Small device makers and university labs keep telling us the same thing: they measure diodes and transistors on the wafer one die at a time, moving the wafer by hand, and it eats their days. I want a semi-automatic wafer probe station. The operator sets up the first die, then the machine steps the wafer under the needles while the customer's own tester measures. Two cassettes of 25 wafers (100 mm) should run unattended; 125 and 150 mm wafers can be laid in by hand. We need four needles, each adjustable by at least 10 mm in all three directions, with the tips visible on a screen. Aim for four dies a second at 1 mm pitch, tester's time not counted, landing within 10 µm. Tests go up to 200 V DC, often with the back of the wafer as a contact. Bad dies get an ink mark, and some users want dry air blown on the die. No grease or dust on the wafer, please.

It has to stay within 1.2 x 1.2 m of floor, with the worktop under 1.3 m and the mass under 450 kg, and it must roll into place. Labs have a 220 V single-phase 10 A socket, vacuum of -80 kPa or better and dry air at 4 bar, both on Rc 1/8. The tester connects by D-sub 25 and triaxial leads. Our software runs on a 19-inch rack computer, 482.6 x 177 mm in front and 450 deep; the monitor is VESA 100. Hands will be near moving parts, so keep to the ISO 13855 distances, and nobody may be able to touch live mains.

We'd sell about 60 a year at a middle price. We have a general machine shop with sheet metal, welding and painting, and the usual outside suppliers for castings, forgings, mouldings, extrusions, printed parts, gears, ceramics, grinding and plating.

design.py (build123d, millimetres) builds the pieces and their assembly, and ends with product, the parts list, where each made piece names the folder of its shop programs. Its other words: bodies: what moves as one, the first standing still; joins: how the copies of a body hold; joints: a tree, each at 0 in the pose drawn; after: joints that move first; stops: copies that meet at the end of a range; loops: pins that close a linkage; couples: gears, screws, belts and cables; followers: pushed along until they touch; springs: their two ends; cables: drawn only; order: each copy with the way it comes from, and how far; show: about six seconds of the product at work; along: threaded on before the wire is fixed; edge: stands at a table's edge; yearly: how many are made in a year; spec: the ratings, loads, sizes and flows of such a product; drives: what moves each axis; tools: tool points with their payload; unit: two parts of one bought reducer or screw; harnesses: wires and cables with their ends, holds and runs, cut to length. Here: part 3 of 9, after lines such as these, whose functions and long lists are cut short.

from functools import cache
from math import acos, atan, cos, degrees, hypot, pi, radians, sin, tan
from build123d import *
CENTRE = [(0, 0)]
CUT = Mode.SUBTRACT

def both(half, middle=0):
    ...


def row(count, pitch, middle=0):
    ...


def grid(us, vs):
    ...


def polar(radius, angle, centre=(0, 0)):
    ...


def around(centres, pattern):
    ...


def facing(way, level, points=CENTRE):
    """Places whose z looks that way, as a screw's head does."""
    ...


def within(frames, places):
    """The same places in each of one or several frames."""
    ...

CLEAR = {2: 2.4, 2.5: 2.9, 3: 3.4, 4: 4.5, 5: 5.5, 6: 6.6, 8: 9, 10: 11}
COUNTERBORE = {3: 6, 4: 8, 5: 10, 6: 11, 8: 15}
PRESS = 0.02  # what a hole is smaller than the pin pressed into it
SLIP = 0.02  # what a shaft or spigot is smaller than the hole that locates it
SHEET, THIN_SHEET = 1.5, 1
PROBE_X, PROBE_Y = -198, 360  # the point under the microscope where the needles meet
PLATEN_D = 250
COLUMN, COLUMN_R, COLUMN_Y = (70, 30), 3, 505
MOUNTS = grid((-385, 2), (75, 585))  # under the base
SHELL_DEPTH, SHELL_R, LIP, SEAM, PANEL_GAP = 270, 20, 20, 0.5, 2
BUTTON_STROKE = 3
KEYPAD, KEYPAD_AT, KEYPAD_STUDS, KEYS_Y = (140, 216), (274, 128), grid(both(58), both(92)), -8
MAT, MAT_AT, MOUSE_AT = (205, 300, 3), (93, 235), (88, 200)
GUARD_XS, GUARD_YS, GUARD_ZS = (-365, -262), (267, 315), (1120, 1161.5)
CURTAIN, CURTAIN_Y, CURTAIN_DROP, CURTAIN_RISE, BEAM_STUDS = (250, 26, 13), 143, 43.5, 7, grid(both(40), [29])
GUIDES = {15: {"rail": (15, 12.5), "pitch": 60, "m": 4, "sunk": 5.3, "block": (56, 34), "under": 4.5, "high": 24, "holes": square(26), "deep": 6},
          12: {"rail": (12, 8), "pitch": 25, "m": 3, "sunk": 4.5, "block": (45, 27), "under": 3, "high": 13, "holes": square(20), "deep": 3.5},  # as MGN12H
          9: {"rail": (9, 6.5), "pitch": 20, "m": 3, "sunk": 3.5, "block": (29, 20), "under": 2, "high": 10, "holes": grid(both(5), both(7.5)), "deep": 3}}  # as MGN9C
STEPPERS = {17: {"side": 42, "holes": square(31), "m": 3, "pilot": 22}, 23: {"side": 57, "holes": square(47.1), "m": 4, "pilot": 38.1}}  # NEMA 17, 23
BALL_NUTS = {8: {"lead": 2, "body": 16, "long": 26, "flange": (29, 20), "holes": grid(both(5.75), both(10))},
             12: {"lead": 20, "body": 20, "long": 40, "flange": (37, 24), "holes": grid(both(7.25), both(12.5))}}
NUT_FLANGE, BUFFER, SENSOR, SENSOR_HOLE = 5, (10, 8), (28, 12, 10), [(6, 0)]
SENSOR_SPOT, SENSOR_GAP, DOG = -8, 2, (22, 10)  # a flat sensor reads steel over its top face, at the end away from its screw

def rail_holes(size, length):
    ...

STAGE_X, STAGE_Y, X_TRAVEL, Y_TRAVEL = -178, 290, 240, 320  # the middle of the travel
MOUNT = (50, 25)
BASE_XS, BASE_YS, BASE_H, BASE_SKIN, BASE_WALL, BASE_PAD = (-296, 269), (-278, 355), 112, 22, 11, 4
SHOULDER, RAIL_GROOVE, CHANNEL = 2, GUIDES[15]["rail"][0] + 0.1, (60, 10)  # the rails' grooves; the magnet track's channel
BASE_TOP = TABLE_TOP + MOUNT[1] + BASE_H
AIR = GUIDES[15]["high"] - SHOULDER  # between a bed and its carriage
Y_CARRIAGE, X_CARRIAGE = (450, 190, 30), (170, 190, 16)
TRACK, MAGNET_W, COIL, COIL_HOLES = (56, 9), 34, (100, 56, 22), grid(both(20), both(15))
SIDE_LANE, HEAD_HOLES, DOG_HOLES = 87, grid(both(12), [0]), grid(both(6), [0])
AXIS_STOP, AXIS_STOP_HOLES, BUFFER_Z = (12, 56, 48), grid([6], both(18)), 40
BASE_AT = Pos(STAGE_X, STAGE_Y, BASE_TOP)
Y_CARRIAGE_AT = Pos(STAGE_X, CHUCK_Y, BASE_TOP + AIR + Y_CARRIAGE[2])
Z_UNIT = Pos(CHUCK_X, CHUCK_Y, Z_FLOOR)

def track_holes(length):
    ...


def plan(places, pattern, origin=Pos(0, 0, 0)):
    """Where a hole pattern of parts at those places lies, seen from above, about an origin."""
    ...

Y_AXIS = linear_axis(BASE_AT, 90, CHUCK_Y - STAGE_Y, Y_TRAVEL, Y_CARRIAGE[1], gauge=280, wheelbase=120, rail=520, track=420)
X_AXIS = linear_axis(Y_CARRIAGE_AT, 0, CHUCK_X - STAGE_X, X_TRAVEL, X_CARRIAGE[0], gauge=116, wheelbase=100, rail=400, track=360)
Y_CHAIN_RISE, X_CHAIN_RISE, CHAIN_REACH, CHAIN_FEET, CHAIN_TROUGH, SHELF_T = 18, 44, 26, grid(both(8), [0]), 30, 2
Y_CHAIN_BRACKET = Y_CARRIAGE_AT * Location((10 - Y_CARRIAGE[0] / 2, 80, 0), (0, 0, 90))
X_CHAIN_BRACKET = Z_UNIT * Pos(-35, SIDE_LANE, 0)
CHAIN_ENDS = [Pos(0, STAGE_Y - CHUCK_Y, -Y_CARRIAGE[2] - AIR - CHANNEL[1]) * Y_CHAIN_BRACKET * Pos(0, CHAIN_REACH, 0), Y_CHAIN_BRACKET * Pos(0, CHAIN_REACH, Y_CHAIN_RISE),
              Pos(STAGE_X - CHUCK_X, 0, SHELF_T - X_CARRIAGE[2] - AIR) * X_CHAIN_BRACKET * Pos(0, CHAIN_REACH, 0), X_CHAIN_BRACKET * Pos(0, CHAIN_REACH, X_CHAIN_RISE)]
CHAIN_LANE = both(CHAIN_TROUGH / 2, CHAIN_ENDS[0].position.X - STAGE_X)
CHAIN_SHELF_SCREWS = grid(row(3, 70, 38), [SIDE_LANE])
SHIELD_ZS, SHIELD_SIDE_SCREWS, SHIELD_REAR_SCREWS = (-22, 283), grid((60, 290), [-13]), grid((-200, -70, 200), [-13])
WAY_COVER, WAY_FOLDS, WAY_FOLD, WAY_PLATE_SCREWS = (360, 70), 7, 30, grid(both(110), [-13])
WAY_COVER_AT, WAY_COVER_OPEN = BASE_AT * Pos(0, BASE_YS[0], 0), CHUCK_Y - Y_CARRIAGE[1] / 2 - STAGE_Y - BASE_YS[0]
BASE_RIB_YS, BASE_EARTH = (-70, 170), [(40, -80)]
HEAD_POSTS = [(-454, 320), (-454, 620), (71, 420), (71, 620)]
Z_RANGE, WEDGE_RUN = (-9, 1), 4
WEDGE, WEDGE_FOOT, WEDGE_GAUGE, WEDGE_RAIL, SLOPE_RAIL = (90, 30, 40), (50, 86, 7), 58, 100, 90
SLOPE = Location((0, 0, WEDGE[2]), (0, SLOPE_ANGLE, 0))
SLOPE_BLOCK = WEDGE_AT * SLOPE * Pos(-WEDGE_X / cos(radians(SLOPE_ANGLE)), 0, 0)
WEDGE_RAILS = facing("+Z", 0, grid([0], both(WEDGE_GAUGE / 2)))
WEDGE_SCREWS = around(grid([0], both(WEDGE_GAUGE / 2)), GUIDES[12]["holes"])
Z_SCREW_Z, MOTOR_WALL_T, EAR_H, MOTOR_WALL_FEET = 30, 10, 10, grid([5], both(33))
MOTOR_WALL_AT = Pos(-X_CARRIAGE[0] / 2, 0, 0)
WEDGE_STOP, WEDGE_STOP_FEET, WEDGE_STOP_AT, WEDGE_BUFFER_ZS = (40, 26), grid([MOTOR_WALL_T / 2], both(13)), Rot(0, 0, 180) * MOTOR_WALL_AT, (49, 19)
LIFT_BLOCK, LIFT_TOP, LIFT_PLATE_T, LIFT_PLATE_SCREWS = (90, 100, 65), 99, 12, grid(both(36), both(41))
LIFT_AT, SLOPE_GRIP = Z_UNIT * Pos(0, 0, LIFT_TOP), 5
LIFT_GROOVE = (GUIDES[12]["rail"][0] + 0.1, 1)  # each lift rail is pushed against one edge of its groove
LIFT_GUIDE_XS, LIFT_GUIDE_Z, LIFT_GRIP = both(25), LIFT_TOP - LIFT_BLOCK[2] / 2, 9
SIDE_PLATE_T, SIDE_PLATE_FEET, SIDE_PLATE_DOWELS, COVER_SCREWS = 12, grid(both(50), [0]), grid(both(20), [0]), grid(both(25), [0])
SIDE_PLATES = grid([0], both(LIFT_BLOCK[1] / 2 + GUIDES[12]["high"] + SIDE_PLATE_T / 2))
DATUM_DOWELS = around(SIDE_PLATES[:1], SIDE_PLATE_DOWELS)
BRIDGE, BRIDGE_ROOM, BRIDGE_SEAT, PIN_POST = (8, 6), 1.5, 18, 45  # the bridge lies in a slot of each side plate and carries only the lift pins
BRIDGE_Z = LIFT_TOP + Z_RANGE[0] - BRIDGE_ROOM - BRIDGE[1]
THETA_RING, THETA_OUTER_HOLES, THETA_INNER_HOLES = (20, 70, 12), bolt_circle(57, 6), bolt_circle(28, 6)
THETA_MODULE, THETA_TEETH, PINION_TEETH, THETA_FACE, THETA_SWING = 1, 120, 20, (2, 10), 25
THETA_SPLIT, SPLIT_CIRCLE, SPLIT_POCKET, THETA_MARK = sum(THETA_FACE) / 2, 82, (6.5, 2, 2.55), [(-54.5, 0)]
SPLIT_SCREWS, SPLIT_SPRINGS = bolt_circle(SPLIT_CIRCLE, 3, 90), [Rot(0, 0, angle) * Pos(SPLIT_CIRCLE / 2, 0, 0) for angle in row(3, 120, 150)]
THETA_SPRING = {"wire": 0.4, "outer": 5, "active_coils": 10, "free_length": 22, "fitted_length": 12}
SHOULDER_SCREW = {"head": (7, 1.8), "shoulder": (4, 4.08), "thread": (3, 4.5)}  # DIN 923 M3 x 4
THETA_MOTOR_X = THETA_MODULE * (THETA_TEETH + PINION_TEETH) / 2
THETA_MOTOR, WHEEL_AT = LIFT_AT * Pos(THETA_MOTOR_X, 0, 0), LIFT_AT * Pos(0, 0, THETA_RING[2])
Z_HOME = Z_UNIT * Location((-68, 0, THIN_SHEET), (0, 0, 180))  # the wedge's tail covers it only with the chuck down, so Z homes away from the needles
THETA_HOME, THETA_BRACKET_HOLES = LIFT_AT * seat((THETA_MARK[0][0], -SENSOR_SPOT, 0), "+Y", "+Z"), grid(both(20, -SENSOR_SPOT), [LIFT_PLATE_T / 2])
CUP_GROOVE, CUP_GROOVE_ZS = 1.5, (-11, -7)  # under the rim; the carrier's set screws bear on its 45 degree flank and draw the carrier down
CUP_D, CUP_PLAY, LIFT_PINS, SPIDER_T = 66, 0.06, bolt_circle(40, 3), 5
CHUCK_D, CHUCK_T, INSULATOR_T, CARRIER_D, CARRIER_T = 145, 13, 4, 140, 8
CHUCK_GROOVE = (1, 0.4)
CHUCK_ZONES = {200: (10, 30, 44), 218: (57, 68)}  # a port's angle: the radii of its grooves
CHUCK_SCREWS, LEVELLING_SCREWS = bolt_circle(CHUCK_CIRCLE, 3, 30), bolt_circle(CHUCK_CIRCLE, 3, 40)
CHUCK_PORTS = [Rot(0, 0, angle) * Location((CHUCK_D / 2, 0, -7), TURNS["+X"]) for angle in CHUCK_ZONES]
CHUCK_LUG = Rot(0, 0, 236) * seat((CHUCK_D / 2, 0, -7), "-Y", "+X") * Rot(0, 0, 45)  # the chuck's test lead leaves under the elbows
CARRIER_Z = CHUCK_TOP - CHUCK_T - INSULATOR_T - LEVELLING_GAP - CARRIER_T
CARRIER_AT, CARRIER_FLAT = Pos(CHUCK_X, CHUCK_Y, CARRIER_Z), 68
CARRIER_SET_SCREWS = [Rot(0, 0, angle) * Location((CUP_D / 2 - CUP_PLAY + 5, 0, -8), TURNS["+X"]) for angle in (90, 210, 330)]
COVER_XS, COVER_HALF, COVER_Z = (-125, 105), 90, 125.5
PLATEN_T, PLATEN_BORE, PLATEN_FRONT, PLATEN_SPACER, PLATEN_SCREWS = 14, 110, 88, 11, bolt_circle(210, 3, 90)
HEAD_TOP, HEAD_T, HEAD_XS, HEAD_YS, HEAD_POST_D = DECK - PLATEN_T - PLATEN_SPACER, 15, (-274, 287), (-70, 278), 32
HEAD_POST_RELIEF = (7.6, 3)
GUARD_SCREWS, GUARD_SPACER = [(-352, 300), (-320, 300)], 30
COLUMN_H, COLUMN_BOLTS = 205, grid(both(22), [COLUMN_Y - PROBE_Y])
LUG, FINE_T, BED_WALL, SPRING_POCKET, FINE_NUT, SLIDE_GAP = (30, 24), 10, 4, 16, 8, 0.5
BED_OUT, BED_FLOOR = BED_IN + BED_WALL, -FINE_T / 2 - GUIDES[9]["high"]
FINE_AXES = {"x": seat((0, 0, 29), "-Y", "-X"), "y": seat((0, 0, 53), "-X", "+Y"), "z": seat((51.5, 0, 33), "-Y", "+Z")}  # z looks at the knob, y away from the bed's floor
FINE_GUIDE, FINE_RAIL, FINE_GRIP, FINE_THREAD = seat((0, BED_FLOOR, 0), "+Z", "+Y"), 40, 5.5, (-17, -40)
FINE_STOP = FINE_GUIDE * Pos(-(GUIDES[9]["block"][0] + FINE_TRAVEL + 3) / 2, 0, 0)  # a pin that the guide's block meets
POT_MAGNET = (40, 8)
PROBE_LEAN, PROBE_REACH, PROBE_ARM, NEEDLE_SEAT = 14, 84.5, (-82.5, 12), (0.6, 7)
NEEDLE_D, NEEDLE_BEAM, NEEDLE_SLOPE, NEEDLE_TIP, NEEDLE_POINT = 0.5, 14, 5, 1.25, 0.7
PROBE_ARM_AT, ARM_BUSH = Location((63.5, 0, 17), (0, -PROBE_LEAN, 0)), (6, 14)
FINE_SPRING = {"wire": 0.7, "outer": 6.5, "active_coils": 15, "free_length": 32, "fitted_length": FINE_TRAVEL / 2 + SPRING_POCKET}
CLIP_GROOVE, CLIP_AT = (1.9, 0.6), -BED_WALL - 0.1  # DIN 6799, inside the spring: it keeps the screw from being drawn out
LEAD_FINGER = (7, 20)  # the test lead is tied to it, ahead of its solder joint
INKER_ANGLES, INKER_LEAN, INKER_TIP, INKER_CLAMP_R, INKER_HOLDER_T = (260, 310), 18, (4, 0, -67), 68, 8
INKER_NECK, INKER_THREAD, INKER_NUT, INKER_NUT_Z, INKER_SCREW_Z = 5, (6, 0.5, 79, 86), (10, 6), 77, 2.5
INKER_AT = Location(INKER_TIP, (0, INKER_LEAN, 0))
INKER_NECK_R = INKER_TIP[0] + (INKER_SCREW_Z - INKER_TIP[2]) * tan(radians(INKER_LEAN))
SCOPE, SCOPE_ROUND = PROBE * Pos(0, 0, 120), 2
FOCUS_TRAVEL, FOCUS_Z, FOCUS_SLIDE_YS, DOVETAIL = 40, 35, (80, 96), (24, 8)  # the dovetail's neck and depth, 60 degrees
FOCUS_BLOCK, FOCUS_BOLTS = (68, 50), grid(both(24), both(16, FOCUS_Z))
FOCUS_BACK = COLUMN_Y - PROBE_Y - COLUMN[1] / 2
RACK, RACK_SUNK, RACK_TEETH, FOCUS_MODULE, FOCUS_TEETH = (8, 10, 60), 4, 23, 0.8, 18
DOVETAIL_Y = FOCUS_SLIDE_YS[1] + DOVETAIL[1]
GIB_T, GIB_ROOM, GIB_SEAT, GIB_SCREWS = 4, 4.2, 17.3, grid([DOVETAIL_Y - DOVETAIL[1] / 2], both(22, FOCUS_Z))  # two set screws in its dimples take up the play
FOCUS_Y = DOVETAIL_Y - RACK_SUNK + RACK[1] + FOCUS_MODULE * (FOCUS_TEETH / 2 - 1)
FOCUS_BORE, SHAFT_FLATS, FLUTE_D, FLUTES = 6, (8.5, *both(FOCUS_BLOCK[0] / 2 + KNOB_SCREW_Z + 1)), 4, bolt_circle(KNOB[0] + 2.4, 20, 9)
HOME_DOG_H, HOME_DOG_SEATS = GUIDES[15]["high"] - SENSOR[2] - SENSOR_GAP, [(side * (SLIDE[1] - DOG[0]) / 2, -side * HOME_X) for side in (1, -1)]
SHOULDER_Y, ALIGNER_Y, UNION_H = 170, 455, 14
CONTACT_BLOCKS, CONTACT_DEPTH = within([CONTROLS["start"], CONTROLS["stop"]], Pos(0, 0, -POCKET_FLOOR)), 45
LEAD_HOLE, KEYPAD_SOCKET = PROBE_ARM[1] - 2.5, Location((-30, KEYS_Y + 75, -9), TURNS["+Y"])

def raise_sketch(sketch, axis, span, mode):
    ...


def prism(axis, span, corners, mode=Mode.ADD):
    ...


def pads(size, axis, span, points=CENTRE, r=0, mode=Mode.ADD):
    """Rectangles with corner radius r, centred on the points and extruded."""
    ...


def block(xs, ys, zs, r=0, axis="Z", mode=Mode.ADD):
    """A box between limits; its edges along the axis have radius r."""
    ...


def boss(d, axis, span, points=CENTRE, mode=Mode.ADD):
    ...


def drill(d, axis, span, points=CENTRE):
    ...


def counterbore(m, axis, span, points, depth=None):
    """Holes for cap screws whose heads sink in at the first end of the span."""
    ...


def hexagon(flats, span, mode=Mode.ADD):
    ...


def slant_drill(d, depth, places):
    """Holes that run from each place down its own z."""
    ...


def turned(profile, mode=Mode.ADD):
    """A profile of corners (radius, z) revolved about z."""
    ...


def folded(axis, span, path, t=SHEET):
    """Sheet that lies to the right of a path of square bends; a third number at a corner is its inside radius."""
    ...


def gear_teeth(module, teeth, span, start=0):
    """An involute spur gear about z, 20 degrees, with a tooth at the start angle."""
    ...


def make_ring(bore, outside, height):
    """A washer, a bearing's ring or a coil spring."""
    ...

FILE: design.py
def make_keypad():
    with BuildPart() as keypad:
        pads(KEYPAD, "Z", (0, 3), r=6)
        pads((90, 150), "Z", (-14, 0), [(0, KEYS_Y)], r=3)
        pads((78, 134), "Z", (0.5, 3), [(0, KEYS_Y)], r=2, mode=CUT)
        pads((14, 26), "Z", (0.5, 4.5), grid(row(4, 18.5), row(4, 32, KEYS_Y)), r=2)
        boss(3, "Z", (-8, 0), KEYPAD_STUDS)
        sockets("USB-C", [KEYPAD_SOCKET])
    return keypad.part


def make_mouse_mat():
    with BuildPart() as mat:
        pads(MAT[:2], "Z", (0, MAT[2]), r=12)
    return mat.part


def make_mouse():
    layers = [(0, 0, 31, 55), (6, 0, 34, 58), (16, -1, 33, 56), (26, -5, 28, 46), (33, -9, 19, 31), (36.5, -11, 8, 13)]  # z, y, half width, half length
    with BuildPart() as mouse:
        for z, y, wide, long in layers:
            with BuildSketch(Plane.XY.offset(z)):
                with Locations((0, y)):
                    Ellipse(wide, long)
        loft()
        boss(20, "X", both(3), [(28, 24)])  # scroll wheel
    return mouse.part


def button_barrel(rim, high):
    """The bezel and threaded barrel of a 22 mm button, with the room that its plunger moves in."""
    turned([(0, -20), (11, -20), (11, 0), (rim, 0), (rim, high, 1.5), (12, high), (12, 3), (5.1, 3), (5.1, -6), (8, -6), (8, -9 - BUTTON_STROKE), (0, -9 - BUTTON_STROKE)])


def button_plunger(head):
    turned([(0, -9), (7.9, -9), (7.9, -6), (5, -6), (5, 7), *head])


def make_start_bezel():
    with BuildPart() as bezel:
        button_barrel(15, 11)
    return bezel.part


def make_start_button():
    with BuildPart() as button:
        button_plunger([(11.8, 7), (11.8, 15, 1.5), (0, 15)])
    return button.part


def make_stop_bezel():
    with BuildPart() as bezel:
        button_barrel(15, 14)
    return bezel.part


def make_stop_mushroom():
    with BuildPart() as button:
        button_plunger([(11.8, 7), (11.8, 21), (20, 21), (20, 32, 4), (8, 35, 20), (0, 35)])
    return button.part


def make_contact_block(poles):
    with BuildPart() as contacts:
        boss(30, "Z", (-10, 0))
        pads((30, 40), "Z", (-CONTACT_DEPTH, -10), r=2)
        drill(3.2, "X", (8, 15), grid(row(2 * poles, 7), [10 - CONTACT_DEPTH]))
        drill(22, "Z", (-20, 0))
    return contacts.part


def make_pressure_switch():
    with BuildPart() as switch:
        pads((35, 35), "Z", (0, 9), r=2)
        pads((30, 30), "Z", (-25, 0), r=2)
        pads((26, 19), "Z", (8, 9), [(0, 4)], mode=CUT)
        pads((6, 4), "Z", (9, 10), grid(row(3, 9), [-11]), r=1)
        boss(10, "Z", (-35, -25))  # vacuum port
        drill(4, "Z", (-35, -26))
    return switch.part


def make_pressure_display():
    with BuildPart() as window:
        pads((26, 19), "Z", (8, 9), [(0, 4)])
    return window.part


def make_switch_clip():
    with BuildPart() as clip:
        pads((38, 38), "Z", (-10, 0), r=3)
        pads((30, 30), "Z", (-10, 0), r=2, mode=CUT)
    return clip.part


def make_light_curtain():
    long, high, thick = CURTAIN
    with BuildPart() as curtain:
        block(both(long / 2), (-5, high - 5), (0, thick), r=1)
        pads((14, 18), "Z", (0, 3), around(BEAM_STUDS, [(0, -3)]), r=2)
        drill(3.2, "Z", (0, 3), BEAM_STUDS)
        pads((long - 6, 6), "Z", (0, 0.5), mode=CUT)  # its window
    return curtain.part


# ---- Bought guides, motors and sensors

def rail_section(size, play=0):
    x, high = GUIDES[size]["rail"][0] / 2 + play, GUIDES[size]["rail"][1]
    side = [(x, 0), (x, 0.55 * high), (x - 0.12 * high, 0.7 * high), (x, 0.85 * high), (x, high + play)]
    return side + [(-u, v) for u, v in side[::-1]]


@cache
def make_guide_rail(size, length):
    guide = GUIDES[size]
    with BuildPart() as rail:
        prism("X", both(length / 2), rail_section(size))
        counterbore(guide["m"], "Z", (guide["rail"][1], 0), rail_holes(size, length), guide["sunk"])
    return rail.part


@cache
def make_guide_block(size):
    guide = GUIDES[size]
    (long, wide), high = guide["block"], guide["high"]
    with BuildPart() as carriage:
        pads((0.72 * long, wide), "Z", (guide["under"], high))
        pads((long, wide - 1), "Z", (guide["under"], high - 0.5))  # end caps with wipers
        prism("X", both(long), rail_section(size, 0.02), CUT)
        if size == 15:
            boss(5, "X", (-long / 2 - 4, -long / 2), [(0, high - 5)])  # grease nipple
        drill(guide["m"], "Z", (high - guide["deep"], high), guide["holes"])
    return carriage.part


@cache
def make_stepper(frame, length, shaft):
    size = STEPPERS[frame]
    with BuildPart() as motor:
        pads((size["side"], size["side"]), "Z", (-length, 0))
        chamfer(motor.edges().filter_by(Axis.Z), 3.5)
        boss(size["pilot"] - 2 * SLIP, "Z", (0, 2))
        drill(shaft + 0.06, "Z", (-length, 2))
        drill(size["m"], "Z", (-6, 0), size["holes"])
    return motor.part


def vacuum_union(level):
    """A cap that seals on the end of a hollow shaft, with a push-in port for hose 4."""
    turned([(2, level), (9, level), (9, level - 4), (4.5, level - 4), (4.5, level - UNION_H), (2, level - UNION_H)])


def make_aligner_motor():
    with BuildPart() as motor:
        add(make_stepper(17, 48, 8))
        vacuum_union(-48)
    return motor.part


@cache
def make_motor_shaft(d, inside, bore=0):
    with BuildPart() as shaft:
        boss(d - SLIP, "Z", (-inside, 24))
        block((d / 2 - 0.5, d), both(d), (4, 24), mode=CUT)
        if bore:
            drill(bore, "Z", (-inside, 24))
    return shaft.part


@cache
def make_ball_screw(d, length, journal=0):
    with BuildPart() as screw:
        boss(d, "Z", (-40, length))
        if journal:
            boss(8 + PRESS / 4, "Z", (length, length + journal))
    return screw.part


@cache
def make_ball_nut(d):
    size = BALL_NUTS[d]
    across, flats = size["flange"]
    with BuildPart() as nut:
        boss(across, "Z", (0, NUT_FLANGE))
        pads((flats, across + 2), "Z", (0, NUT_FLANGE), mode=Mode.INTERSECT)
        boss(size["body"] - SLIP, "Z", (0, size["long"]))
        drill(d + 0.06, "Z", (0, size["long"]))
        drill(CLEAR[3], "Z", (0, NUT_FLANGE), size["holes"])
    return nut.part


@cache
def make_buffer(high=BUFFER[1]):
    with BuildPart() as buffer:
        turned([(0, -7), (2, -7), (2, 0), (BUFFER[0] / 2, 0), (BUFFER[0] / 2, high, 1), (0, high)])
    return buffer.part


@cache
def make_proximity_sensor():
    with BuildPart() as sensor:
        pads(SENSOR[:2], "Z", (0, SENSOR[2]), r=1)
        counterbore(3, "Z", (SENSOR[2], 0), SENSOR_HOLE, 4)
    return sensor.part


def make_magnet_track(length):
    with BuildPart() as track:
        pads((length, TRACK[0]), "Z", (0, 5))
        pads((length, MAGNET_W), "Z", (5, TRACK[1]))  # the magnets, potted under a smooth cover
        drill(CLEAR[4], "Z", (0, 5), track_holes(length))
    return track.part


@cache
def make_motor_coil():
    with BuildPart() as coil:
        pads(COIL[:2], "Z", (-COIL[2], 0), r=3)
        pads((2, MAGNET_W), "Z", (-COIL[2] - 0.8, -COIL[2]), grid(both(COIL[0] / 2 - 1), [0]))  # scrapers
        drill(4, "Z", (-7, 0), COIL_HOLES)
    return coil.part


def make_scale(travel):
    with BuildPart() as tape:
        pads((travel + 30, 8), "Z", (0, 0.3))
    return tape.part


@cache
def make_read_head():
    with BuildPart() as head:
        pads((36, 14), "Z", (1.1 - AIR, 0), r=1.5)
        pads((2, 10), "Z", (0.35 - AIR, 1.1 - AIR), grid(both(17), [0]))  # wipers
        drill(3, "Z", (-7, 0), HEAD_HOLES)
    return head.part


# ---- Base and XY stage

def make_rubber_mount():
    d, high = MOUNT
    with BuildPart() as mount:
        turned([(0, -10), (4, -10), (4, 0), (d / 2, 0), (d / 2, 3), (d / 2 - 2, high / 2, 20), (d / 2, high - 3), (d / 2, high), (0, high)])
        drill(8, "Z", (high - 10, high))
    return mount.part


def axis_bed(axis, origin, length):
    """The grooves, channel and tapped holes for an axis's fixed parts."""
    def strips(size, depth, offsets):
        pads(size[::-1] if axis["turn"] else size, "Z", (-depth, 0), plan(axis["fixed"], grid([0], offsets), origin), mode=CUT)

    strips((length, RAIL_GROOVE), SHOULDER, both(axis["gauge"] / 2))
    strips((length, CHANNEL[0]), CHANNEL[1], [0])
    drill(4, "Z", (-15, 0), plan(axis["rails"], rail_holes(15, axis["rail"]), origin))
    drill(4, "Z", (-30, 0), plan(axis["magnets"], track_holes(axis["track"]), origin))
    drill(5, "Z", (-30, 0), plan(axis["stops"], AXIS_STOP_HOLES, origin))
    drill(3, "Z", (-9, 0), plan(axis["sensors"], SENSOR_HOLE, origin))


def axis_rider(axis, origin, thick, block_grip, grip):
    """The holes by which a carriage is screwed to its blocks, coil, read head and dog."""
    counterbore(4, "Z", (0, -thick), plan(axis["blocks"], GUIDES[15]["holes"], origin), thick - block_grip)
    counterbore(4, "Z", (0, -thick), plan(axis["coil"], COIL_HOLES, origin), thick - grip)
    counterbore(3, "Z", (0, -thick), plan(axis["head"], HEAD_HOLES, origin) + plan(axis["dog"], DOG_HOLES, origin), thick - grip)


def base_casting(stock=0):
    """The ribbed body with its pads for rails, track, scale, sensors, head posts and mounts, and that stock on them."""
    mounts, posts = (around([(-STAGE_X, -STAGE_Y)], points) for points in (MOUNTS, HEAD_POSTS))
    half, top = BASE_WALL / 2, (-BASE_PAD, stock)
    rib_xs, rib_ys = [BASE_XS[0] + half, *both(Y_AXIS["gauge"] / 2), BASE_XS[1] - half], [BASE_YS[0] + half, *BASE_RIB_YS, BASE_YS[1] - half]
    with BuildPart(mode=Mode.PRIVATE) as casting:
        block(BASE_XS, BASE_YS, (BASE_PAD - BASE_H, -BASE_PAD))
        for left, right in zip(rib_xs, rib_xs[1:]):
            for front, rear in zip(rib_ys, rib_ys[1:]):
                block((left + half, right - half), (front + half, rear - half), (-BASE_H, -BASE_SKIN), r=12, mode=CUT)
        boss(MOUNT[0], "Z", (-BASE_H - stock, -BASE_SKIN), mounts)
        fillet([edge for face in casting.faces().filter_by(Axis.Z).filter_by_position(Axis.Z, -BASE_SKIN - 1, 1 - BASE_SKIN) for edge in face.edges()], 4)
        block(both(SIDE_LANE + 10), BASE_YS, top)
        for x in both(Y_AXIS["gauge"] / 2):
            block(both(16, x), BASE_YS, top)
        pads((HEAD_POST_D + 18, HEAD_POST_D + 20), "Z", top, posts, r=4)
        block(BASE_XS, BASE_YS, both(2 * BASE_H), r=12, mode=Mode.INTERSECT)
        drill(32, "X", BASE_XS, grid((-130, 225), [-65]))  # for lifting bars
    return casting.part


def make_base():
    with BuildPart() as base:
        add(base_casting())
        axis_bed(Y_AXIS, BASE_AT, 2 * BASE_YS[1])
        counterbore(8, "Z", (0, -BASE_H), plan(Pos(0, 0, 0), MOUNTS, BASE_AT), BASE_H - 72)
        drill(10, "Z", (-16, 0), plan(Pos(0, 0, 0), HEAD_POSTS, BASE_AT))
        drill(4, "X", (BASE_XS[0], BASE_XS[0] + 11), SHIELD_SIDE_SCREWS)
        drill(4, "Y", (BASE_YS[1] - 11, BASE_YS[1]), SHIELD_REAR_SCREWS)
        drill(4, "Y", (BASE_YS[0], BASE_YS[0] + 11), WAY_PLATE_SCREWS)
        drill(5, "Y", (BASE_YS[1] - BASE_WALL, BASE_YS[1]), BASE_EARTH)
        block(CHAIN_LANE, BASE_YS, (-CHANNEL[1], 0), mode=CUT)
        drill(3, "Z", (-30, 0), plan(CHAIN_ENDS[0], CHAIN_FEET, BASE_AT))
    return base.part


def make_way_cover_plate():
    with BuildPart() as plate:
        block(both(WAY_COVER[0] / 2), (-SHEET, 0), (-BASE_SKIN, WAY_COVER[1]), r=3, axis="Y")
        drill(CLEAR[4], "Y", (-SHEET, 0), WAY_PLATE_SCREWS)
    return plate.part


def make_way_cover():
    half, high, frame = WAY_COVER[0] / 2, WAY_COVER[1], THIN_SHEET
    step = (WAY_COVER_OPEN - 2 * frame) / WAY_FOLDS / 2
    pleats = [(0, 0), *[(frame + k * step, k % 2 * (WAY_FOLD ** 2 - step ** 2) ** 0.5) for k in range(2 * WAY_FOLDS + 1)], (WAY_COVER_OPEN, 0)]
    inside = [(y, sunk + 1) for y, sunk in pleats[1:-1]]
    with BuildPart() as cover:
        for folds, mode in ((pleats, Mode.ADD), (inside, CUT)):
            with BuildPart(mode=mode):
                prism("X", both(half), [(folds[0][0], 0), *[(y, high - sunk) for y, sunk in folds], (folds[-1][0], 0)])
                prism("Z", (0, high), [(half - sunk, y) for y, sunk in folds] + [(sunk - half, y) for y, sunk in folds[::-1]], Mode.INTERSECT)
        block(both(half - WAY_FOLD), (0, WAY_COVER_OPEN), (0, high - WAY_FOLD), mode=CUT)
    return cover.part


def make_y_carriage():
    long, wide, thick = Y_CARRIAGE
    with BuildPart() as carriage:
        pads((long, wide), "Z", (-thick, 0), r=4)
        axis_bed(X_AXIS, Y_CARRIAGE_AT, long)
        axis_rider(Y_AXIS, Y_CARRIAGE_AT, thick, 20, 15)
        drill(4, "Z", (-12, 0), plan(Y_CHAIN_BRACKET, CHAIN_FEET, Y_CARRIAGE_AT) + CHAIN_SHELF_SCREWS)
    return carriage.part


def make_x_carriage():
    long, wide, thick = X_CARRIAGE
    with BuildPart() as carriage:
        pads((long, wide), "Z", (-thick, 0), r=4)
        axis_rider(X_AXIS, Z_UNIT, thick, 11, 11)
        drill(3, "Z", (-thick, 0), plan(WEDGE_RAILS, rail_holes(12, WEDGE_RAIL)) + plan(Z_HOME, SENSOR_HOLE, Z_UNIT))
        drill(4, "Z", (-thick, 0), around(SIDE_PLATES, SIDE_PLATE_FEET) + plan(MOTOR_WALL_AT, MOTOR_WALL_FEET) + plan(X_CHAIN_BRACKET, CHAIN_FEET, Z_UNIT))
        drill(5, "Z", (-thick, 0), plan(WEDGE_STOP_AT, WEDGE_STOP_FEET))
        drill(5 - PRESS, "Z", (-thick, 0), DATUM_DOWELS)
    return carriage.part


@cache
def make_axis_stop():
    thick, wide, high = AXIS_STOP
    with BuildPart() as axis_stop:
        block((0, thick), both(wide / 2), (0, high))
        counterbore(5, "Z", (high, 0), AXIS_STOP_HOLES, 6)
        drill(4, "X", (0, thick), [(0, BUFFER_Z)])
    return axis_stop.part


def steel_dog(high):
    with BuildPart() as dog:
        pads(DOG, "Z", (-high, 0))
        drill(3, "Z", (-high, 0), DOG_HOLES)
    return dog.part


def make_limit_dog():
    return steel_dog(AIR - SENSOR[2] - SENSOR_GAP)


def make_home_dog():
    return steel_dog(HOME_DOG_H)


def chain_bracket(rise):
    folded("X", both(14), [(CHAIN_REACH + 12, rise - SHEET), (11, rise - SHEET), (11, 0), (-7, 0)])
    drill(CLEAR[4], "Z", (0, SHEET), CHAIN_FEET)
    drill(3, "Z", (rise - SHEET, rise), around([(0, CHAIN_REACH)], CHAIN_FEET))


def make_y_chain_bracket():
    with BuildPart() as bracket:
        chain_bracket(Y_CHAIN_RISE)
    return bracket.part


def make_x_chain_bracket():
    with BuildPart() as bracket:
        chain_bracket(X_CHAIN_RISE)
    return bracket.part


def make_chain_shelf():
    with BuildPart() as shelf:
        block((-52, 168), both(CHAIN_TROUGH / 2, SIDE_LANE + CHAIN_REACH), (0, SHELF_T), r=3)
        block((-42, 118), (SIDE_LANE - 8, SIDE_LANE + CHAIN_REACH), (0, SHELF_T), r=3)
        drill(CLEAR[4], "Z", (0, SHELF_T), CHAIN_SHELF_SCREWS)
        drill(3, "Z", (0, SHELF_T), plan(CHAIN_ENDS[2], CHAIN_FEET, Y_CARRIAGE_AT))
    return shelf.part


# ---- Z and theta

def make_wedge():
    long, wide, high = WEDGE
    rise, axis = long / 2 / WEDGE_RUN, [(0, Z_SCREW_Z - GUIDES[12]["high"])]
    with BuildPart() as wedge:
        prism("Y", both(wide / 2), [(-long / 2, 0), (long / 2, 0), (long / 2, high - rise), (-long / 2, high + rise)])
        for side in (-1, 1):
            ear = [(long / 2, 0), (long / 2, side * wide / 2), (WEDGE_FOOT[0] / 2, side * wide / 2, 7), (WEDGE_FOOT[0] / 2, side * WEDGE_FOOT[1] / 2, 3)]
            prism("Z", (0, WEDGE_FOOT[2]), ear + [(-u, *rest) for u, *rest in ear[::-1]])
        drill(CLEAR[3], "Z", (0, WEDGE_FOOT[2]), WEDGE_SCREWS)
        drill(9, "X", both(long), axis)
        drill(BALL_NUTS[8]["body"], "X", (-long / 2, 23 - long / 2), axis)
        drill(3, "X", (-long / 2, 9 - long / 2), around(axis, [p[::-1] for p in BALL_NUTS[8]["holes"]]))
        slant_drill(3, 7.5, within(SLOPE * Pos(0, 0, 0.5), facing("+Z", 0, rail_holes(12, SLOPE_RAIL))))
    return wedge.part


def make_z_motor_wall():
    span, pilot = (0, MOTOR_WALL_T), STEPPERS[17]["pilot"]
    with BuildPart() as wall:
        prism("X", span, [(-40, 0), (40, 0), (40, EAR_H), (24, EAR_H, 4), (24, 54, 3), (-24, 54, 3), (-24, EAR_H, 4), (-40, EAR_H)])
        drill(pilot, "X", span, [(0, Z_SCREW_Z)])
        block(span, both(pilot / 2), (0, Z_SCREW_Z), mode=CUT)
        drill(CLEAR[3], "X", span, around([(0, Z_SCREW_Z)], STEPPERS[17]["holes"]))
        drill(4, "X", span, [(0, WEDGE_BUFFER_ZS[0])])
        drill(CLEAR[4], "Z", (0, EAR_H), MOTOR_WALL_FEET)
    return wall.part

def make_wedge_stop():
    span, (wide, high) = (0, MOTOR_WALL_T), WEDGE_STOP
    with BuildPart() as wedge_stop:
        block(span, both(wide / 2), (0, high))
        drill(CLEAR[5], "Z", (0, high), WEDGE_STOP_FEET)
        drill(4, "X", span, [(0, WEDGE_BUFFER_ZS[1])])
    return wedge_stop.part


def make_z_side_plate():
    span = both(SIDE_PLATE_T / 2)
    half = [(57, 0), (57, EAR_H), (41, EAR_H, 4), (41, COVER_Z), (BRIDGE_SEAT / 2, COVER_Z), (BRIDGE_SEAT / 2, BRIDGE_Z, 4)]
    with BuildPart() as plate:
        prism("Y", span, half + [(-u, *rest) for u, *rest in half[::-1]])
        counterbore(3, "Y", span[::-1], around(grid(LIFT_GUIDE_XS, [LIFT_GUIDE_Z + sum(Z_RANGE) / 2]), GUIDES[12]["holes"]), SIDE_PLATE_T - LIFT_GRIP)
        drill(3, "Z", (BRIDGE_Z - 9, BRIDGE_Z))
        drill(CLEAR[4], "Z", (0, EAR_H), SIDE_PLATE_FEET)
        drill(5 + SLIP, "Z", (0, EAR_H), SIDE_PLATE_DOWELS)
        drill(4, "Z", (COVER_Z - 12, COVER_Z), COVER_SCREWS)
    return plate.part


def make_lift_block():
    long, wide, high = LIFT_BLOCK
    roof = Pos(0, 0, -LIFT_TOP) * SLOPE_BLOCK * Pos(0, 0, GUIDES[12]["high"])
    ends = [(x, roof.position.Z + (roof.position.X - x) / WEDGE_RUN) for x in both(long / 2)]
    rail_points = grid(LIFT_GUIDE_XS, [z - high / 2 for z, _ in rail_holes(12, high)])
    with BuildPart() as lift:
        pads((long, wide + 2 * LIFT_GROOVE[1]), "Z", (-high, 0))
        pads(LIFT_GROOVE, "Z", (-high, 0), grid(LIFT_GUIDE_XS, both((wide + LIFT_GROOVE[1]) / 2)), mode=CUT)
        prism("Y", both(WEDGE[1] / 2 + 3), [(long / 2, -high), (-long / 2, -high), *ends], CUT)
        block(both(BRIDGE[0] / 2 + 1), both(wide), (BRIDGE_Z - BRIDGE_ROOM - LIFT_TOP - Z_RANGE[1], 0), mode=CUT)  # it clears the pin bridge
        slant_drill(CLEAR[3], 50, within(roof, facing("+Z", 49, GUIDES[12]["holes"])))
        slant_drill(COUNTERBORE[3], 40, within(roof, facing("+Z", 40 + SLOPE_GRIP, GUIDES[12]["holes"])))
        drill(44, "Z", (-1, 0))
        drill(3, "Z", (-11, 0), THETA_OUTER_HOLES)
        drill(4, "Z", (-12, 0), LIFT_PLATE_SCREWS)
        for side in (-1, 1):
            drill(3, "Y", (side * wide / 2, side * (wide / 2 - 10)), rail_points)
    return lift.part


def make_lift_plate():
    span, motor = (LIFT_PLATE_T, 0), [(THETA_MOTOR_X, 0)]
    x, y, nose = LIFT_BLOCK[0] / 2, LIFT_BLOCK[1] / 2, THETA_MOTOR_X + 23
    with BuildPart() as plate:
        prism("Z", span, [(-x, -y), (x, -y), (nose, -23, 4), (nose, 23, 4), (x, y), (-x, y)])
        drill(THETA_RING[1], "Z", span)
        drill(STEPPERS[17]["pilot"], "Z", span, motor)
        counterbore(3, "Z", span, around(motor, STEPPERS[17]["holes"]), 4)
        counterbore(4, "Z", span, LIFT_PLATE_SCREWS)
        drill(3, "X", (-x, 9 - x), THETA_BRACKET_HOLES)
    return plate.part


def make_sensor_shim():
    with BuildPart() as shim:
        pads(SENSOR[:2], "Z", (-THIN_SHEET, 0), r=1)
        drill(CLEAR[3], "Z", (-THIN_SHEET, 0), SENSOR_HOLE)
    return shim.part


def make_theta_sensor_bracket():
    edge = -LIFT_BLOCK[0] / 2
    with BuildPart() as bracket:
        folded("Y", both(25, -SENSOR_SPOT), [(edge, LIFT_PLATE_T - 1.5), (edge, -SHEET), (THETA_MARK[0][0] - SENSOR[1] / 2, -SHEET)])
        drill(CLEAR[3], "X", (edge - SHEET, edge), THETA_BRACKET_HOLES)
        drill(3, "Z", (-SHEET, 0), plan(THETA_HOME, SENSOR_HOLE, LIFT_AT))
    return bracket.part


def make_pin_bridge():
    span = (0, BRIDGE[1])
    with BuildPart() as bridge:
        block(both(BRIDGE[0] / 2), both(SIDE_PLATES[1][1] + SIDE_PLATE_T / 2), span)
        drill(5 - PRESS, "Z", span)
        drill(CLEAR[3], "Z", span, SIDE_PLATES)
    return bridge.part


def make_theta_outer_ring():
    outside, high = THETA_RING[1] - SLIP, THETA_RING[2]
    with BuildPart() as ring:
        turned([(21, 0), (outside / 2, 0), (outside / 2, high), (21, high), (21, 8), (23, 6), (21, 4)])
        counterbore(3, "Z", (high, 0), THETA_OUTER_HOLES)
    return ring.part


def make_theta_inner_ring():
    bore, _, high = THETA_RING
    with BuildPart() as ring:
        turned([(bore / 2, 0), (20.97, 0), (20.97, 4), (22.97, 6), (20.97, 8), (20.97, high), (bore / 2, high)])
        drill(3, "Z", (0, high), THETA_INNER_HOLES)
    return ring.part


def spring_pockets(side):
    """Half of each spring's room, above (1) or below (-1) the split; the spring bears on one end of it."""
    wide, spare, deep = SPLIT_POCKET
    centres = THETA_SPRING["fitted_length"] - (wide ** 2 - THETA_SPRING["outer"] ** 2) ** 0.5
    with BuildSketch(mode=Mode.PRIVATE) as sketch:
        with Locations(*within(SPLIT_SPRINGS, Pos(0, side * spare / 2, 0))):
            SlotCenterToCenter(centres + spare, wide, rotation=90)
    raise_sketch(sketch.sketch, "Z", (THETA_SPLIT, THETA_SPLIT + side * deep), CUT)


def make_theta_wheel():
    under, floor = THETA_FACE
    rim, cup, spigot = CARRIER_Z - WHEEL_AT.position.Z, CUP_D / 2 - CUP_PLAY, THETA_RING[0] / 2 - SLIP
    low, high = (rim + z for z in CUP_GROOVE_ZS)
    with BuildPart() as wheel:
        turned([(6, -3), (spigot, -3), (spigot, 0), (19, 0), (19, under), (cup, under), (cup, low), (cup - CUP_GROOVE, low), (cup - CUP_GROOVE, high),
                (cup, high + CUP_GROOVE), (cup, rim - 1), (cup - 1, rim), (27, rim), (27, floor), (6, floor)])
        counterbore(3, "Z", (floor, 0), THETA_INNER_HOLES)
        with BuildPart():
            gear_teeth(THETA_MODULE, THETA_TEETH, (under, THETA_SPLIT))
            drill(CUP_D - 2, "Z", THETA_FACE)
            drill(4, "Z", THETA_FACE, THETA_MARK)  # for the steel screw that the home sensor reads
            drill(3, "Z", THETA_FACE, SPLIT_SCREWS)
            spring_pockets(-1)
    return wheel.part


def make_theta_sprung_wheel():
    with BuildPart() as wheel:
        gear_teeth(THETA_MODULE, THETA_TEETH, (THETA_SPLIT, THETA_FACE[1]))
        drill(CUP_D, "Z", THETA_FACE)
        drill(5.5, "Z", THETA_FACE, THETA_MARK)
        drill(CLEAR[4], "Z", THETA_FACE, SPLIT_SCREWS)  # the screws' shoulders leave it room to turn
        spring_pockets(1)
    return wheel.part


def make_shoulder_screw():
    (head, high), (shoulder, grip), (m, long) = SHOULDER_SCREW.values()
    with BuildPart() as screw:
        turned([(0, -long), (m / 2, -long), (m / 2, 0), (shoulder / 2, 0), (shoulder / 2, grip), (head / 2, grip), (head / 2, grip + high, 0.4), (0, grip + high)])
        pads((head, 0.8), "Z", (grip + high / 2, grip + high), mode=CUT)
    return screw.part


def make_theta_pinion():
    with BuildPart() as pinion:
        gear_teeth(THETA_MODULE, PINION_TEETH, THETA_FACE, 180 / PINION_TEETH)
        boss(15, "Z", (-8, THETA_FACE[0]))
        drill(5, "Z", (-8, THETA_FACE[1]))
        drill(3, "X", (0, 8), [(0, -3)])
    return pinion.part


def make_pin_spider():
    with BuildPart() as spider:
        boss(48, "Z", (0, SPIDER_T))
        drill(3 - 2 * PRESS, "Z", (0, SPIDER_T), LIFT_PINS)
    return spider.part


# ---- Chuck

def make_stage_cover():
    (left, right), y, bend = COVER_XS, COVER_HALF, 2 * SHEET
    with BuildPart() as cover:
        folded("Y", both(y - bend), [(left, SHEET - LIP), (left, SHEET), (right, SHEET), (right, SHEET - LIP)])
        folded("X", (left + bend, right - bend), [(-y, SHEET - LIP), (-y, SHEET), (y, SHEET), (y, SHEET - LIP)])
        drill(CUP_D + 16, "Z", (0, SHEET))
        drill(CLEAR[4], "Z", (0, SHEET), around(SIDE_PLATES, COVER_SCREWS))
        pads((44, 18), "Z", (0, SHEET), [(58, y - 17)], r=8, mode=CUT)  # for the chuck's hoses and lead
    return cover.part


def make_chuck_carrier():
    r = CUP_D / 2
    with BuildPart() as carrier:
        turned([(r, -14), (r + 6, -14), (r + 6, 0), (CARRIER_D / 2, 0), (CARRIER_D / 2, CARRIER_T), (26, CARRIER_T), (26, 0), (r, 0)])
        block(both(30), (-CARRIER_D, -CARRIER_FLAT), (0, CARRIER_T), mode=CUT)
        drill(3, "Y", (-CARRIER_FLAT, 6 - CARRIER_FLAT), [(0, CARRIER_T / 2)])
        counterbore(4, "Z", (0, CARRIER_T), CHUCK_SCREWS, 2)
        drill(3, "Z", (0, CARRIER_T), LEVELLING_SCREWS)
        slant_drill(4, 9, within(CARRIER_SET_SCREWS, Pos(0, 0, 2)))
    return carrier.part


def make_chuck_insulator():
    with BuildPart() as insulator:
        boss(124, "Z", (0, INSULATOR_T))
        drill(52, "Z", (0, INSULATOR_T))
        drill(5.5, "Z", (0, INSULATOR_T), CHUCK_SCREWS)
    return insulator.part


def make_chuck():
    with BuildPart() as chuck:  # takes SEMI M1 wafers of 100, 125 and 150
        boss(CHUCK_D, "Z", (-CHUCK_T, 0))
        chamfer(chuck.edges().filter_by(GeomType.CIRCLE), 0.3)
        for (angle, radii), port in zip(CHUCK_ZONES.items(), CHUCK_PORTS):
            for radius in radii:
                inner, outer = both(CHUCK_GROOVE[0] / 2, radius)
                turned([(inner, 0), (inner, -CHUCK_GROOVE[1]), (outer, -CHUCK_GROOVE[1]), (outer, 0)], CUT)
            drill(1.2, "Z", (port.position.Z, 0), [polar(radius, angle) for radius in radii])
            slant_drill(4, CHUCK_D / 2 - radii[0] + 3, [port])
            slant_drill(5, 6.5, [port])
        slant_drill(3, 7, [CHUCK_LUG])
        drill(3.2, "Z", (-CHUCK_T, 0), LIFT_PINS)
        drill(4, "Z", (-CHUCK_T, 9 - CHUCK_T), CHUCK_SCREWS)
    return chuck.part


@cache
def make_hose_elbow():
    with BuildPart() as elbow:
        boss(5, "Z", (-3.5, 0))
        hexagon(8, (0, 4))
        boss(8, "Z", (4, 14))
        boss(9, "Y", (-16, 3), [(0, 9)])
        drill(2, "Z", (-3.5, 9))
        drill(4, "Y", (-16, 1), [(0, 9)])
    return elbow.part


def make_chuck_terminal():
    with BuildPart() as terminal:
        pads((26, 11), "Z", (0, 11), r=1.5)
        counterbore(3, "Z", (11, 0), CENTRE, 4)
        drill(3.5, "Z", (4, 11), grid(both(8), [0]))
    return terminal.part


# ---- Head plate and platen

def make_head_post():
    high, r, neck, relief = HEAD_TOP - HEAD_T - BASE_TOP, HEAD_POST_D / 2, HEAD_POST_RELIEF[0] / 2, HEAD_POST_RELIEF[1]
    with BuildPart() as post:
        turned([(0, -15), (4, -15), (5, -14), (5, -relief), (neck, -relief), (neck, 0), (r - 1, 0), (r, 1), (r, high - 1), (r - 1, high), (0, high)])
        drill(8, "Z", (high - 20, high))
        drill(8, "Y", both(HEAD_POST_D), [(0, 120)])  # for a tommy bar
    return post.part


def make_head_plate():
    span, back = (0, -HEAD_T), [(-PROBE_X, -PROBE_Y)]
    with BuildPart() as plate:
        block(HEAD_XS, HEAD_YS, span, r=10)
        drill(140, "Z", span)
        block(both(70), (HEAD_YS[0], 0), span, mode=CUT)
        counterbore(8, "Z", span, around(back, HEAD_POSTS))
        counterbore(8, "Z", span[::-1], COLUMN_BOLTS)
        drill(5, "Z", span, PLATEN_SCREWS)
        drill(4, "Z", span, around(back, GUARD_SCREWS))
    return plate.part


def make_light_shield():
    left, rear = BASE_XS[0] - SHEET, BASE_YS[1] + SHEET
    with BuildPart() as shield:  # the dark walls behind the chuck
        folded("Z", SHIELD_ZS, [(left, 10), (left, rear), (BASE_XS[1], rear)])
        drill(CLEAR[5], "X", (left, BASE_XS[0]), SHIELD_SIDE_SCREWS)
        drill(CLEAR[5], "Y", (BASE_YS[1], rear), SHIELD_REAR_SCREWS)
        block(CHAIN_LANE, (BASE_YS[1], rear), (2 * SHIELD_ZS[0], 25), r=10, axis="Y", mode=CUT)  # for the stage's cables
    return shield.part


def make_platen_spacer():
    with BuildPart() as spacer:  # ground to level the platen
        boss(16, "Z", (0, PLATEN_SPACER))
        drill(CLEAR[5], "Z", (0, PLATEN_SPACER))
    return spacer.part


def make_platen():
    span = (0, -PLATEN_T)
    with BuildPart() as platen:
        boss(PLATEN_D, "Z", span)
        block(both(PLATEN_D), (-PLATEN_D, -PLATEN_FRONT), span, mode=CUT)
        drill(PLATEN_BORE, "Z", span)
        counterbore(5, "Z", span, PLATEN_SCREWS)
        drill(4, "Z", span, [polar(INKER_CLAMP_R, angle) for angle in INKER_ANGLES])
    return platen.part


def make_front_guard():
    (front, rear), high = GUARD_YS, GUARD_ZS[1] - GUARD_ZS[0]
    with BuildPart() as guard:
        folded("X", (0, GUARD_XS[1] - GUARD_XS[0]), [(0, -high), (0, 0), (rear - front, 0)])
        drill(CLEAR[4], "Z", (-SHEET, 0), around([(-GUARD_XS[0], -front)], GUARD_SCREWS))
    return guard.part


def make_guard_spacer():
    with BuildPart() as spacer:
        hexagon(7, (0, GUARD_SPACER))
        boss(4, "Z", (-8, 0))
        drill(4, "Z", (GUARD_SPACER - 10, GUARD_SPACER))
    return spacer.part


# ---- Probe positioners

def fine_box(axis, size, centre, mode=Mode.ADD):
    with Locations(FINE_AXES[axis] * Pos(centre)):
        Box(*size, mode=mode)


def fine_hole(axis, d, start, depth):
    slant_drill(d, depth, [FINE_AXES[axis] * Pos(0, 0, start)])


def bed(axis, wide, floor):
    """A floor for a slide's rail and stop pin, and a wall for its screw."""
    high = FINE_T / 2 - SLIDE_GAP - BED_FLOOR
    fine_box(axis, (wide, floor, 2 * BED_OUT), (0, BED_FLOOR - floor / 2, 0))
    fine_box(axis, (wide, high, BED_WALL), (0, BED_FLOOR + high / 2, BED_OUT - BED_WALL / 2))
    fine_hole(axis, 3.2, BED_OUT, BED_WALL)
    slant_drill(3, floor + FINE_T, within(FINE_AXES[axis] * FINE_GUIDE, facing("+Z", 0, rail_holes(9, FINE_RAIL))))
    slant_drill(3 - PRESS, floor, [FINE_AXES[axis] * FINE_STOP])


def lug(axis, wide=LUG[1]):
    """What is screwed on a guide's block, with the spring's pocket and the screw's thread."""
    screws = within(FINE_AXES[axis] * FINE_GUIDE, facing("+Z", GUIDES[9]["high"] + FINE_T, GUIDES[9]["holes"]))
    fine_box(axis, (wide, FINE_T, LUG[0]), (0, 0, 0))
    fine_hole(axis, FINE_SPRING["outer"] + 0.5, LUG[0] / 2, SPRING_POCKET)
    fine_hole(axis, 3, LUG[0] / 2, LUG[0])
    fine_hole(axis, CLEAR[3], LUG[0] / 2 - SPRING_POCKET - FINE_NUT, LUG[0])
    slant_drill(CLEAR[3], FINE_T, screws)
    slant_drill(COUNTERBORE[3], FINE_T - FINE_GRIP, screws)


def make_positioner_base():
    d, high = POT_MAGNET
    with BuildPart() as base:
        bed("x", d + 4, 8)
        drill(d + 0.1, "Z", (0, high))
    return base.part


def make_positioner_x_slide():
    with BuildPart() as slide:
        lug("x", LUG[1] + 4)
        bed("y", LUG[0], 4)
        drill(COUNTERBORE[3], "Z", (FINE_AXES["x"].position.Z - FINE_T / 2 + FINE_GRIP, FINE_AXES["y"].position.Z), GUIDES[9]["holes"])
    return slide.part


def make_positioner_y_slide():
    upright, side = FINE_AXES["z"].position.X + BED_FLOOR, LUG[1] / 2
    half = [(side, LUG[0] / 2), (side + 8, side, 10), (upright, side)]
    with BuildPart() as slide:
        lug("y")
        prism("Z", both(FINE_T / 2, FINE_AXES["y"].position.Z), half + [(u, -v, *rest) for u, v, *rest in half[::-1]])
        bed("z", LUG[1], 5)
    return slide.part


def make_positioner_z_slide():
    (x, _, z), (back, root) = PROBE_ARM_AT.position, both(FINE_T / 2, FINE_AXES["z"].position.X)
    side, nose, (wide, reach) = LUG[1] / 2, x + 7.5, LEAD_FINGER
    with BuildPart() as slide:
        prism("Z", both(ARM_BUSH[1] / 2, z), [(back, side), (root, side), (root + 1, 7, 5.2), (nose, 7), (nose, -7), (root + wide, -7, 5.5), (root + wide, -reach, 1),
                                              (root, -reach, 1), (root, -side, 5.5), (back, -side)])
        lug("z")
        slant_drill(ARM_BUSH[0], 20, [PROBE_ARM_AT * Pos(0, 0, 10)])
        drill(3, "Y", (0, 7), [(x, z)])
    return slide.part


def make_probe_arm_bush():
    d, long = ARM_BUSH
    with BuildPart() as bush:  # it insulates the needle from the platen
        boss(d + 2 * PRESS, "Z", both(long / 2))
        drill(4, "Z", both(long / 2))
        drill(3.2, "Y", (0, d))
    return bush.part


def coil_spring(spring):
    return make_ring(spring["outer"] - 2 * spring["wire"], spring["outer"], spring["fitted_length"])


def make_fine_spring():
    return coil_spring(FINE_SPRING)


def make_theta_spring():
    return coil_spring(THETA_SPRING)


def make_fine_screw():
    tip, neck, behind = FINE_THREAD[1], CLIP_GROOVE[0] / 2, CLIP_AT - CLIP_GROOVE[1]
    with BuildPart() as screw:  # threaded to its tip
        turned([(0, tip), (1.5, tip), (1.5, behind), (neck, behind), (neck, CLIP_AT), (1.5, CLIP_AT), (1.5, 0), (3.5, 0), (3.5, 2),
                (5.5, 2), (6, 2.5), (6, 9.5), (5.5, 10), (0, 10)])
    return screw.part


def make_e_clip():
    with BuildPart() as clip:
        boss(4.5, "Z", (0, 0.5))
        drill(CLIP_GROOVE[0], "Z", (0, 0.5))
        block((0, 3), both(0.8), (0, 0.5), mode=CUT)
    return clip.part


def make_probe_arm():
    low, high = PROBE_ARM
    with BuildPart() as arm:
        turned([(0, low), (1.5, low), (3, low + 2), (3, low + 10), (2 - SLIP, low + 11), (2 - SLIP, high), (0, high)])
        drill(NEEDLE_SEAT[0], "Z", (low, low + NEEDLE_SEAT[1]))
        drill(2, "X", (-3, 0.5), [(0, low + 4.5)])
        drill(1, "Y", both(2), [(0, LEAD_HOLE)])  # the test lead is soldered in
    return arm.part


def make_needle():
    """About its knee: a shank in line with the arm, a nearly level beam, and a tip bent down."""
    r, (x, z) = NEEDLE_D / 2, polar(NEEDLE_BEAM, -NEEDLE_SLOPE)
    shank, heel = polar(PROBE_REACH + PROBE_ARM[0] + NEEDLE_SEAT[1], 90 + PROBE_LEAN), z - NEEDLE_TIP + NEEDLE_POINT
    with BuildPart() as needle:
        with BuildLine(Plane.XZ):
            FilletPolyline((x, heel), (x, z), (0, 0), shank, radius=NEEDLE_D)
        with BuildSketch(Plane((x, 0, heel))):
            Circle(r)
        sweep()
        with Locations((x, 0, heel)):
            Cone(0.01, r, NEEDLE_POINT, align=(Align.CENTER, Align.CENTER, Align.MAX))
    return needle.part


def make_inker():
    neck, (m, _, low, high) = INKER_NECK / 2 - SLIP, INKER_THREAD
    with BuildPart() as inker:
        turned([(0, 0), (0.4, 0), (0.4, 36), (1.5, 40), (1.5, 56), (neck, 58), (neck, low), (m / 2, low), (m / 2, high),
                (5, high + 2), (5, 122, 1), (3, 122), (3, 130), (0, 130)])
    return inker.part


def make_inker_holder():
    with BuildPart() as holder:
        block((INKER_NECK_R - 7, INKER_CLAMP_R + 10), both(7), (0, INKER_HOLDER_T), r=3)
        pads((10, CLEAR[4]), "Z", (0, INKER_HOLDER_T), [(INKER_CLAMP_R, 0)], r=2.2, mode=CUT)
        slant_drill(INKER_NECK, 20, [INKER_AT * Pos(0, 0, INKER_NUT_Z)])
        slant_drill(INKER_NUT[0] + 1, INKER_NUT[1], [INKER_AT * Pos(0, 0, INKER_NUT_Z + INKER_NUT[1])])  # the nut's seat
        drill(3, "Y", (-7, 0), [(INKER_NECK_R, INKER_SCREW_Z)])
    return holder.part


def make_thumb_screw():
    with BuildPart() as screw:
        turned([(0, -16), (2, -16), (2, 0), (4, 0), (4, 6), (8, 6), (8, 9.5, 0.5), (0, 9.5)])
    return screw.part


# ---- Microscope

def make_column():
    drop = SCOPE.position.Z - HEAD_TOP
    with BuildPart() as column:
        pads(COLUMN, "Z", (0, COLUMN_H), r=COLUMN_R)
        drill(8, "Z", (0, 25), [(x, 0) for x, _ in COLUMN_BOLTS])
        counterbore(5, "Y", both(COLUMN[1] / 2)[::-1], around([(0, drop)], FOCUS_BOLTS), 8)
    return column.part


def dovetail(span, play, mode, gib=0):
    neck, deep = DOVETAIL
    x, root, flare = neck / 2 + play, FOCUS_SLIDE_YS[1], tan(radians(30))
    deep += 8 * play
    prism("Z", span, [(-x, root), (x + gib, root), (x + gib + deep * flare, root + deep), (-x - deep * flare, root + deep)], mode)


def make_focus_block():
    wide, high = FOCUS_BLOCK
    span = both(high / 2, FOCUS_Z)
    with BuildPart() as body:
        block(both(wide / 2), (FOCUS_SLIDE_YS[1] + 0.05, FOCUS_BACK), span, r=SCOPE_ROUND)
        dovetail(span, 0.04, CUT, GIB_ROOM)
        drill(3, "X", (0, wide / 2), GIB_SCREWS)
        drill(CLEAR[3], "X", (GIB_SEAT + 10, wide / 2), GIB_SCREWS)
        block(both(RACK[0] / 2 + 1), (DOVETAIL_Y, DOVETAIL_Y + RACK[1] - RACK_SUNK + 1), span, mode=CUT)
        block((-7, 15), (DOVETAIL_Y, FOCUS_BACK), both(10, FOCUS_Z), r=3.5, axis="Y", mode=CUT)
        drill(FOCUS_BORE, "X", both(wide), [(FOCUS_Y, FOCUS_Z)])
        drill(5, "Y", (FOCUS_BACK - 12, FOCUS_BACK), FOCUS_BOLTS)
    return body.part
